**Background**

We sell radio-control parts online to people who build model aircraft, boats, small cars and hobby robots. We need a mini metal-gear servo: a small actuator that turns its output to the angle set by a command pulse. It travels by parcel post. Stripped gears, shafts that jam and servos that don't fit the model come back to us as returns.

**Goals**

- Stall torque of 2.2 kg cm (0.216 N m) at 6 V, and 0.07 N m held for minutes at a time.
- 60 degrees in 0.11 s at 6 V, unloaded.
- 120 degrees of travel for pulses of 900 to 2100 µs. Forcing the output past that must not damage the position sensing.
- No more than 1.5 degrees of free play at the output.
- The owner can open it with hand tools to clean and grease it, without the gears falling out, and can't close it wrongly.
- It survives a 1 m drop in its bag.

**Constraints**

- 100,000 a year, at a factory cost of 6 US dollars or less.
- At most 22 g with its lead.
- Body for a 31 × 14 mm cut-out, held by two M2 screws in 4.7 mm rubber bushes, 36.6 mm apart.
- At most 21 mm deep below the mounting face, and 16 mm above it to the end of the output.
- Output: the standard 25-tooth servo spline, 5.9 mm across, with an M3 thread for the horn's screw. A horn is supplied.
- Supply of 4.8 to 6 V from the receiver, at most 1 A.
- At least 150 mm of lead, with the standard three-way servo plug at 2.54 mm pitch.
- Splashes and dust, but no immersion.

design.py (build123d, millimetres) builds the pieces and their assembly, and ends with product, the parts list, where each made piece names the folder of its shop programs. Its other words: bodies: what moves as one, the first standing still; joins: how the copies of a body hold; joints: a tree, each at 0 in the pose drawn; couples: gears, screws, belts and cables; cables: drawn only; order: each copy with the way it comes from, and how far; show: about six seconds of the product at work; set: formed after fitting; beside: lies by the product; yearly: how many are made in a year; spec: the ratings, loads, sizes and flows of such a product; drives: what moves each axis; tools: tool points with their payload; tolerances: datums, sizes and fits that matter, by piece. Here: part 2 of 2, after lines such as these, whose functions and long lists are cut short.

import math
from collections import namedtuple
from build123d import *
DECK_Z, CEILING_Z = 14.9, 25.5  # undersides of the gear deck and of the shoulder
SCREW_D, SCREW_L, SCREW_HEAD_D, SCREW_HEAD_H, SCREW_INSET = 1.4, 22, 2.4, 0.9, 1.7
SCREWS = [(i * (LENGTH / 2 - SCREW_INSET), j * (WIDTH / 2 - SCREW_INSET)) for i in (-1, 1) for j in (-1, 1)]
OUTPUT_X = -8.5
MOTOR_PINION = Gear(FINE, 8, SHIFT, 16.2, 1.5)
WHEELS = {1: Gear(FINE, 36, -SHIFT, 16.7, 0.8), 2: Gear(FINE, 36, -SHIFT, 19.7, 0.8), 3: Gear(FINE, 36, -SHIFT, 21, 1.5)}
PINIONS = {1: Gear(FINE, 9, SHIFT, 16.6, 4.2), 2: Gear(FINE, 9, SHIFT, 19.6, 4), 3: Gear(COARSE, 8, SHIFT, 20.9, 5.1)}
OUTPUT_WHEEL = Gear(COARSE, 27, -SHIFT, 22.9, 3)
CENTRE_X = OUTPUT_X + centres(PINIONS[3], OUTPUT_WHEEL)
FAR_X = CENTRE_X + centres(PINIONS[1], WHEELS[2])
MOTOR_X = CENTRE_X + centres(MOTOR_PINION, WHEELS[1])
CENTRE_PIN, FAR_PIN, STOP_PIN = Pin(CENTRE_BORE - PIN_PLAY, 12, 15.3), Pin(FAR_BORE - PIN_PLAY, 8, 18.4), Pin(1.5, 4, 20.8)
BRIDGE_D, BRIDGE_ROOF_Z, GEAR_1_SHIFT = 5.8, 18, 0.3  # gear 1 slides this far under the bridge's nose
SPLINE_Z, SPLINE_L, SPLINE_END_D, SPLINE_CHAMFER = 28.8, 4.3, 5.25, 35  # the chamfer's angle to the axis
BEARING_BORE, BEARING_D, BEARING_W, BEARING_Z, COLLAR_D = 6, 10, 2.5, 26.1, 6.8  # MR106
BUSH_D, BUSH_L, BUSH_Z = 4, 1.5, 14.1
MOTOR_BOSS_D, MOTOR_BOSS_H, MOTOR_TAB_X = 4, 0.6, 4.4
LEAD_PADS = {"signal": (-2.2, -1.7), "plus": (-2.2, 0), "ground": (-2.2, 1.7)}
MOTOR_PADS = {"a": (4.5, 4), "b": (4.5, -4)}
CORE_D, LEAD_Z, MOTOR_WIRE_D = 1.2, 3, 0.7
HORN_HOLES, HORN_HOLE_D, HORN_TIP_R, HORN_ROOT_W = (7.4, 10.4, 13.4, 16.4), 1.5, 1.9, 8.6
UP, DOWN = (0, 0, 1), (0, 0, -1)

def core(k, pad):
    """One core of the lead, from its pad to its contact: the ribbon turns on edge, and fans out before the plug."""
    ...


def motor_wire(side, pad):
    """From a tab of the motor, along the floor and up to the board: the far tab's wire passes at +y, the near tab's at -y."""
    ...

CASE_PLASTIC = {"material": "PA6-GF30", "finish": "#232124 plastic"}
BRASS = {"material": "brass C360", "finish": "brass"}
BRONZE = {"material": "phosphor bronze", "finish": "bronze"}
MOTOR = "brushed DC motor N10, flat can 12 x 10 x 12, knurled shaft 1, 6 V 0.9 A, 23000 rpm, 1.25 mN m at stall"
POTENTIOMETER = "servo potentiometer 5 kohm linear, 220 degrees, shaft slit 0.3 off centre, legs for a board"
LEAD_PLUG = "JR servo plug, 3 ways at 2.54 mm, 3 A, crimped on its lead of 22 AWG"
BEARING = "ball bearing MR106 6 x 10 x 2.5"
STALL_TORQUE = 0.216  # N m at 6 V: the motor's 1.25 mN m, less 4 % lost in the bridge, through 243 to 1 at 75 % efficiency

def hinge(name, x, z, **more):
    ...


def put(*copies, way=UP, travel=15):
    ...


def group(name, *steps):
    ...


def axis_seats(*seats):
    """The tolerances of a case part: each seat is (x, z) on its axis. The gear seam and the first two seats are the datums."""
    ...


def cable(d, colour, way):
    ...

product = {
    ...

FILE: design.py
    "pieces": {
        "Middle case": {"folder": "middle_case", **CASE_PLASTIC},
        "Top cover": {"folder": "top_cover", **CASE_PLASTIC},
        "Bottom cover": {"folder": "bottom_cover", **CASE_PLASTIC},
        "Label": {"folder": "label", "material": "PET", "finish": "#b9b6ba plastic"},
        "Motor pinion": {"folder": "motor_pinion", **BRASS},
        "First wheel": {"folder": "wheel_1", **BRASS},
        "Second wheel": {"folder": "wheel_2", **BRASS},
        "Third wheel": {"folder": "wheel_3", **BRASS},
        "First pinion": {"folder": "pinion_1", **BRONZE},
        "Second pinion": {"folder": "pinion_2", **BRONZE},
        "Third pinion": {"folder": "pinion_3", **BRONZE},
        "Output wheel": {"folder": "output_wheel", **BRASS},
        "Output spline": {"folder": "output_spline", "material": "brass C260", "finish": "nickel", "set": True},
        "Insulating pad": {"folder": "insulating_pad", "material": "foam", "finish": "dark grey foam"},
        "Control board": {"folder": "control_board", "material": "FR4", "finish": "green"},
        "Grommet": {"folder": "grommet", "material": "TPE", "finish": "black rubber"},
        "Horn": {"folder": "horn", **CASE_PLASTIC},
        "Horn screw": {"bought": "ISO7045 M3x6"},
        "Case screw": {"bought": "cross pan-head tapping screw PA 1.4 x 22", "material": "steel", "finish": "nickel", "grams": 0.28,
                       "threads": [{"male": True, "d": SCREW_D, "pitch": -0.45, "from": [0, 0, 0], "to": [0, 0, -SCREW_L]}]},
        "Motor": {"bought": MOTOR, "material": "steel", "finish": "zinc steel", "grams": 4},
        "Motor shaft": {"bought": MOTOR, "material": "steel", "finish": "steel", "grams": 0.1},
        "Centre pin": {"bought": "hardened and ground micro shaft 1.5 f7 x 12", "material": "bearing steel 100Cr6", "finish": "steel", "grams": 0.17},
        "Far pin": {"bought": "hardened and ground micro shaft 1.2 f7 x 8", "material": "bearing steel 100Cr6", "finish": "steel", "grams": 0.07},
        "Stop pin": {"bought": "grooved pin DIN 1473 1.5 x 4", "material": "steel", "finish": "steel", "grams": 0.06},
        "Bearing inner ring": {"bought": BEARING, "material": "bearing steel 100Cr6", "finish": "steel", "grams": 0.2},
        "Bearing outer ring": {"bought": BEARING, "material": "bearing steel 100Cr6", "finish": "steel", "grams": 0.35},
        "Output bush": {"bought": "oiled sintered bronze plain bearing 2.5 x 4 x 1.5", "material": "phosphor bronze", "finish": "bronze", "grams": 0.08},
        "Potentiometer": {"bought": POTENTIOMETER, "material": "PBT-GF30", "finish": "#b5702f plastic", "grams": 0.7},
        "Potentiometer shaft": {"bought": POTENTIOMETER, "material": "acetal (POM)", "finish": "white plastic", "grams": 0.05},
        "Plug housing": {"bought": LEAD_PLUG, "material": "PA6", "finish": "black plastic", "grams": 0.2},
        "Plug contact": {"bought": LEAD_PLUG, "material": "phosphor bronze", "finish": "gold", "grams": 0.06},
    },
    "bodies": {
        "case": ["Middle case-1"],
        "output": ["Output wheel-1", "Output spline-1", "Stop pin-1", "Bearing inner ring-1", "Potentiometer shaft-1"],
        "third gear": ["Third wheel-1", "Third pinion-1"],
        "second gear": ["Second wheel-1", "Second pinion-1"],
        "first gear": ["First wheel-1", "First pinion-1"],
        "rotor": ["Motor shaft-1", "Motor pinion-1"],
    },
    "joins": [
        ["First wheel-1", "First pinion-1", "press"], ["Second wheel-1", "Second pinion-1", "press"], ["Third wheel-1", "Third pinion-1", "press"],
        ["Motor pinion-1", "Motor shaft-1", "press"], ["Stop pin-1", "Output wheel-1", "press"],
        ["Output spline-1", "Output wheel-1", "press"], ["Output spline-1", "Output wheel-1", "stake"],
        ["Bearing outer ring-1", "Top cover-1", "press"], ["Output bush-1", "Middle case-1", "press"],
        ["Centre pin-1", "Middle case-1", "press"], ["Far pin-1", "Middle case-1", "press"],
        ["Motor-1", "Middle case-1", "glue"], ["Potentiometer-1", "Middle case-1", "glue"], ["Control board-1", "Potentiometer-1", "solder"],
        ["Insulating pad-1", "Potentiometer-1", "glue"], ["Label-1", "Top cover-1", "glue"],  # self-adhesive
    ],
    "tolerances": {
        "Middle case": axis_seats((CENTRE_X, CENTRE_PIN.z + 0.5), (OUTPUT_X, BUSH_Z + BUSH_L / 2), (FAR_X, FAR_PIN.z + 0.5), (MOTOR_X, DECK_Z + MOTOR_BOSS_H)),
        "Top cover": axis_seats((CENTRE_X, CENTRE_PIN.z + CENTRE_PIN.length), (OUTPUT_X, BEARING_Z + BEARING_W / 2), (FAR_X, FAR_PIN.z + FAR_PIN.length)),
    },
    "joints": [
        hinge("output", OUTPUT_X, BEARING_Z + BEARING_W / 2, range=[-60, 60]),  # the controller's travel; the hard stops lie beyond it
        hinge("third gear", CENTRE_X, WHEELS[3].z), hinge("second gear", FAR_X, WHEELS[2].z),
        hinge("first gear", CENTRE_X, WHEELS[1].z), hinge("rotor", MOTOR_X, DECK_Z),
    ],
    "couples": [
        {"follows": "third gear", "drive": "output", "ratio": -OUTPUT_WHEEL.teeth / PINIONS[3].teeth, "between": ["Third pinion-1", "Output wheel-1"]},
        {"follows": "second gear", "drive": "third gear", "ratio": -WHEELS[3].teeth / PINIONS[2].teeth, "between": ["Second pinion-1", "Third wheel-1"]},
        {"follows": "first gear", "drive": "second gear", "ratio": -WHEELS[2].teeth / PINIONS[1].teeth, "between": ["First pinion-1", "Second wheel-1"]},
        {"follows": "rotor", "drive": "first gear", "ratio": -WHEELS[1].teeth / MOTOR_PINION.teeth, "between": ["Motor pinion-1", "First wheel-1"]},
    ],
    "drives": [{"joint": "output", "by": ["Motor-1", "Motor shaft-1"], "rated": 0.07, "peak": STALL_TORQUE, "speed": 545, "brake": False}],
    # The tool point is the outer hole of a fitted horn; the horn lies beside the servo
    "tools": [{"on": "Output spline-1", "at": [OUTPUT_X + HORN_HOLES[-1], 0, SPLINE_Z + SPLINE_L], "payload_kg": 1.3}],
    # Supply: 4.8 to 6 V from the receiver, 0.9 A at stall, by the red and black cores (22 AWG) to J1 of the board. U2 makes 3.3 V, 3 mA from it.
    # Command: pulses of 900 to 2100 us by the white core and R1 to the controller U1. R6 holds the line low while nothing drives it.
    # Motor: bridge Q1 to Q4 (4 A), switched a diagonal at a time, by the pads M1 and two wires of 28 AWG. U1 cuts a stall back after 2 s.
    # Potentiometer: 3.3 V, 0.7 mA, and its wiper to U1, by its own legs in the pads RV1.
    # There is no brake and no stop button: without pulses the bridge is off and the servo is limp.
    "cables": [
        cable(CORE_D, "white", core(-1, LEAD_PADS["signal"])),
        cable(CORE_D, "red", core(0, LEAD_PADS["plus"])),
        cable(CORE_D, "black", core(1, LEAD_PADS["ground"])),
        cable(MOTOR_WIRE_D, "red", motor_wire(1, MOTOR_PADS["a"])),
        cable(MOTOR_WIRE_D, "blue", motor_wire(-1, MOTOR_PADS["b"])),
    ],
    "order": [
        put("Middle case-1"),
        put("Output bush-1", way=DOWN),
        group("motor", put("Motor-1", "Motor shaft-1"), put("Motor pinion-1", travel=4)),
        put("@motor", way=DOWN, travel=20),
        # Potentiometer, lead and motor wires are soldered to the board on the bench; the lead is drawn through the grommet first
        group("sensor", put("Potentiometer-1", "Potentiometer shaft-1"), put("Insulating pad-1", way=DOWN, travel=5), put("Control board-1", way=DOWN, travel=4)),
        put("Plug housing-1", "Plug contact-1", "Plug contact-2", "Plug contact-3"),
        put("@sensor", way=DOWN, travel=20),  # then the two wires are soldered to the motor's tabs, which stand at the open rim
        put("Grommet-1", way=DOWN, travel=6),
        *[group(f"{n} gear".lower(), put(f"{n} pinion-1"), put(f"{n} wheel-1", way=DOWN, travel=4)) for n in ("First", "Second", "Third")],
        {"put": ["@first gear"], "path": [[-GEAR_1_SHIFT, 0, 0], [0, 0, 10]]},
        put("Centre pin-1", "Far pin-1"),
        put("@second gear"),
        put("@third gear"),
        group("output", put("Output wheel-1"), put("Stop pin-1", way=DOWN, travel=4), put("Output spline-1", travel=20)),  # the press fixture sets the tang's offset away from the stop pin
        put("@output"),  # midway between its stops, with the potentiometer set to a pulse of 1500 us
        group("cover", put("Top cover-1"), put("Bearing inner ring-1", "Bearing outer ring-1", way=DOWN)),  # pressed to its shoulder by the outer ring
        put("@cover", travel=20),
        put("Bottom cover-1", way=DOWN, travel=8),
        put(*[f"Case screw-{n + 1}" for n in range(len(SCREWS))], way=DOWN, travel=25),
        put("Label-1", travel=5),
        put("Horn-1"),
        put("Horn screw-1"),
    ],
    "beside": ["Horn-1", "Horn screw-1"],  # accessories, which the user fits to the spline
    "spec": {"grams": 20, "volts": 6, "watts": 5.4, "loads": [{"joint": "output", "newton_metres": STALL_TORQUE}], "mates": [["Output spline-1", "M3"]]},
    "show": [{"move": {"output": angle}, "seconds": seconds} for angle, seconds in ((60, 1.2), (-60, 2.2), (-20, 0.6), (20, 0.6), (60, 0.6), (0, 0.8))],
}
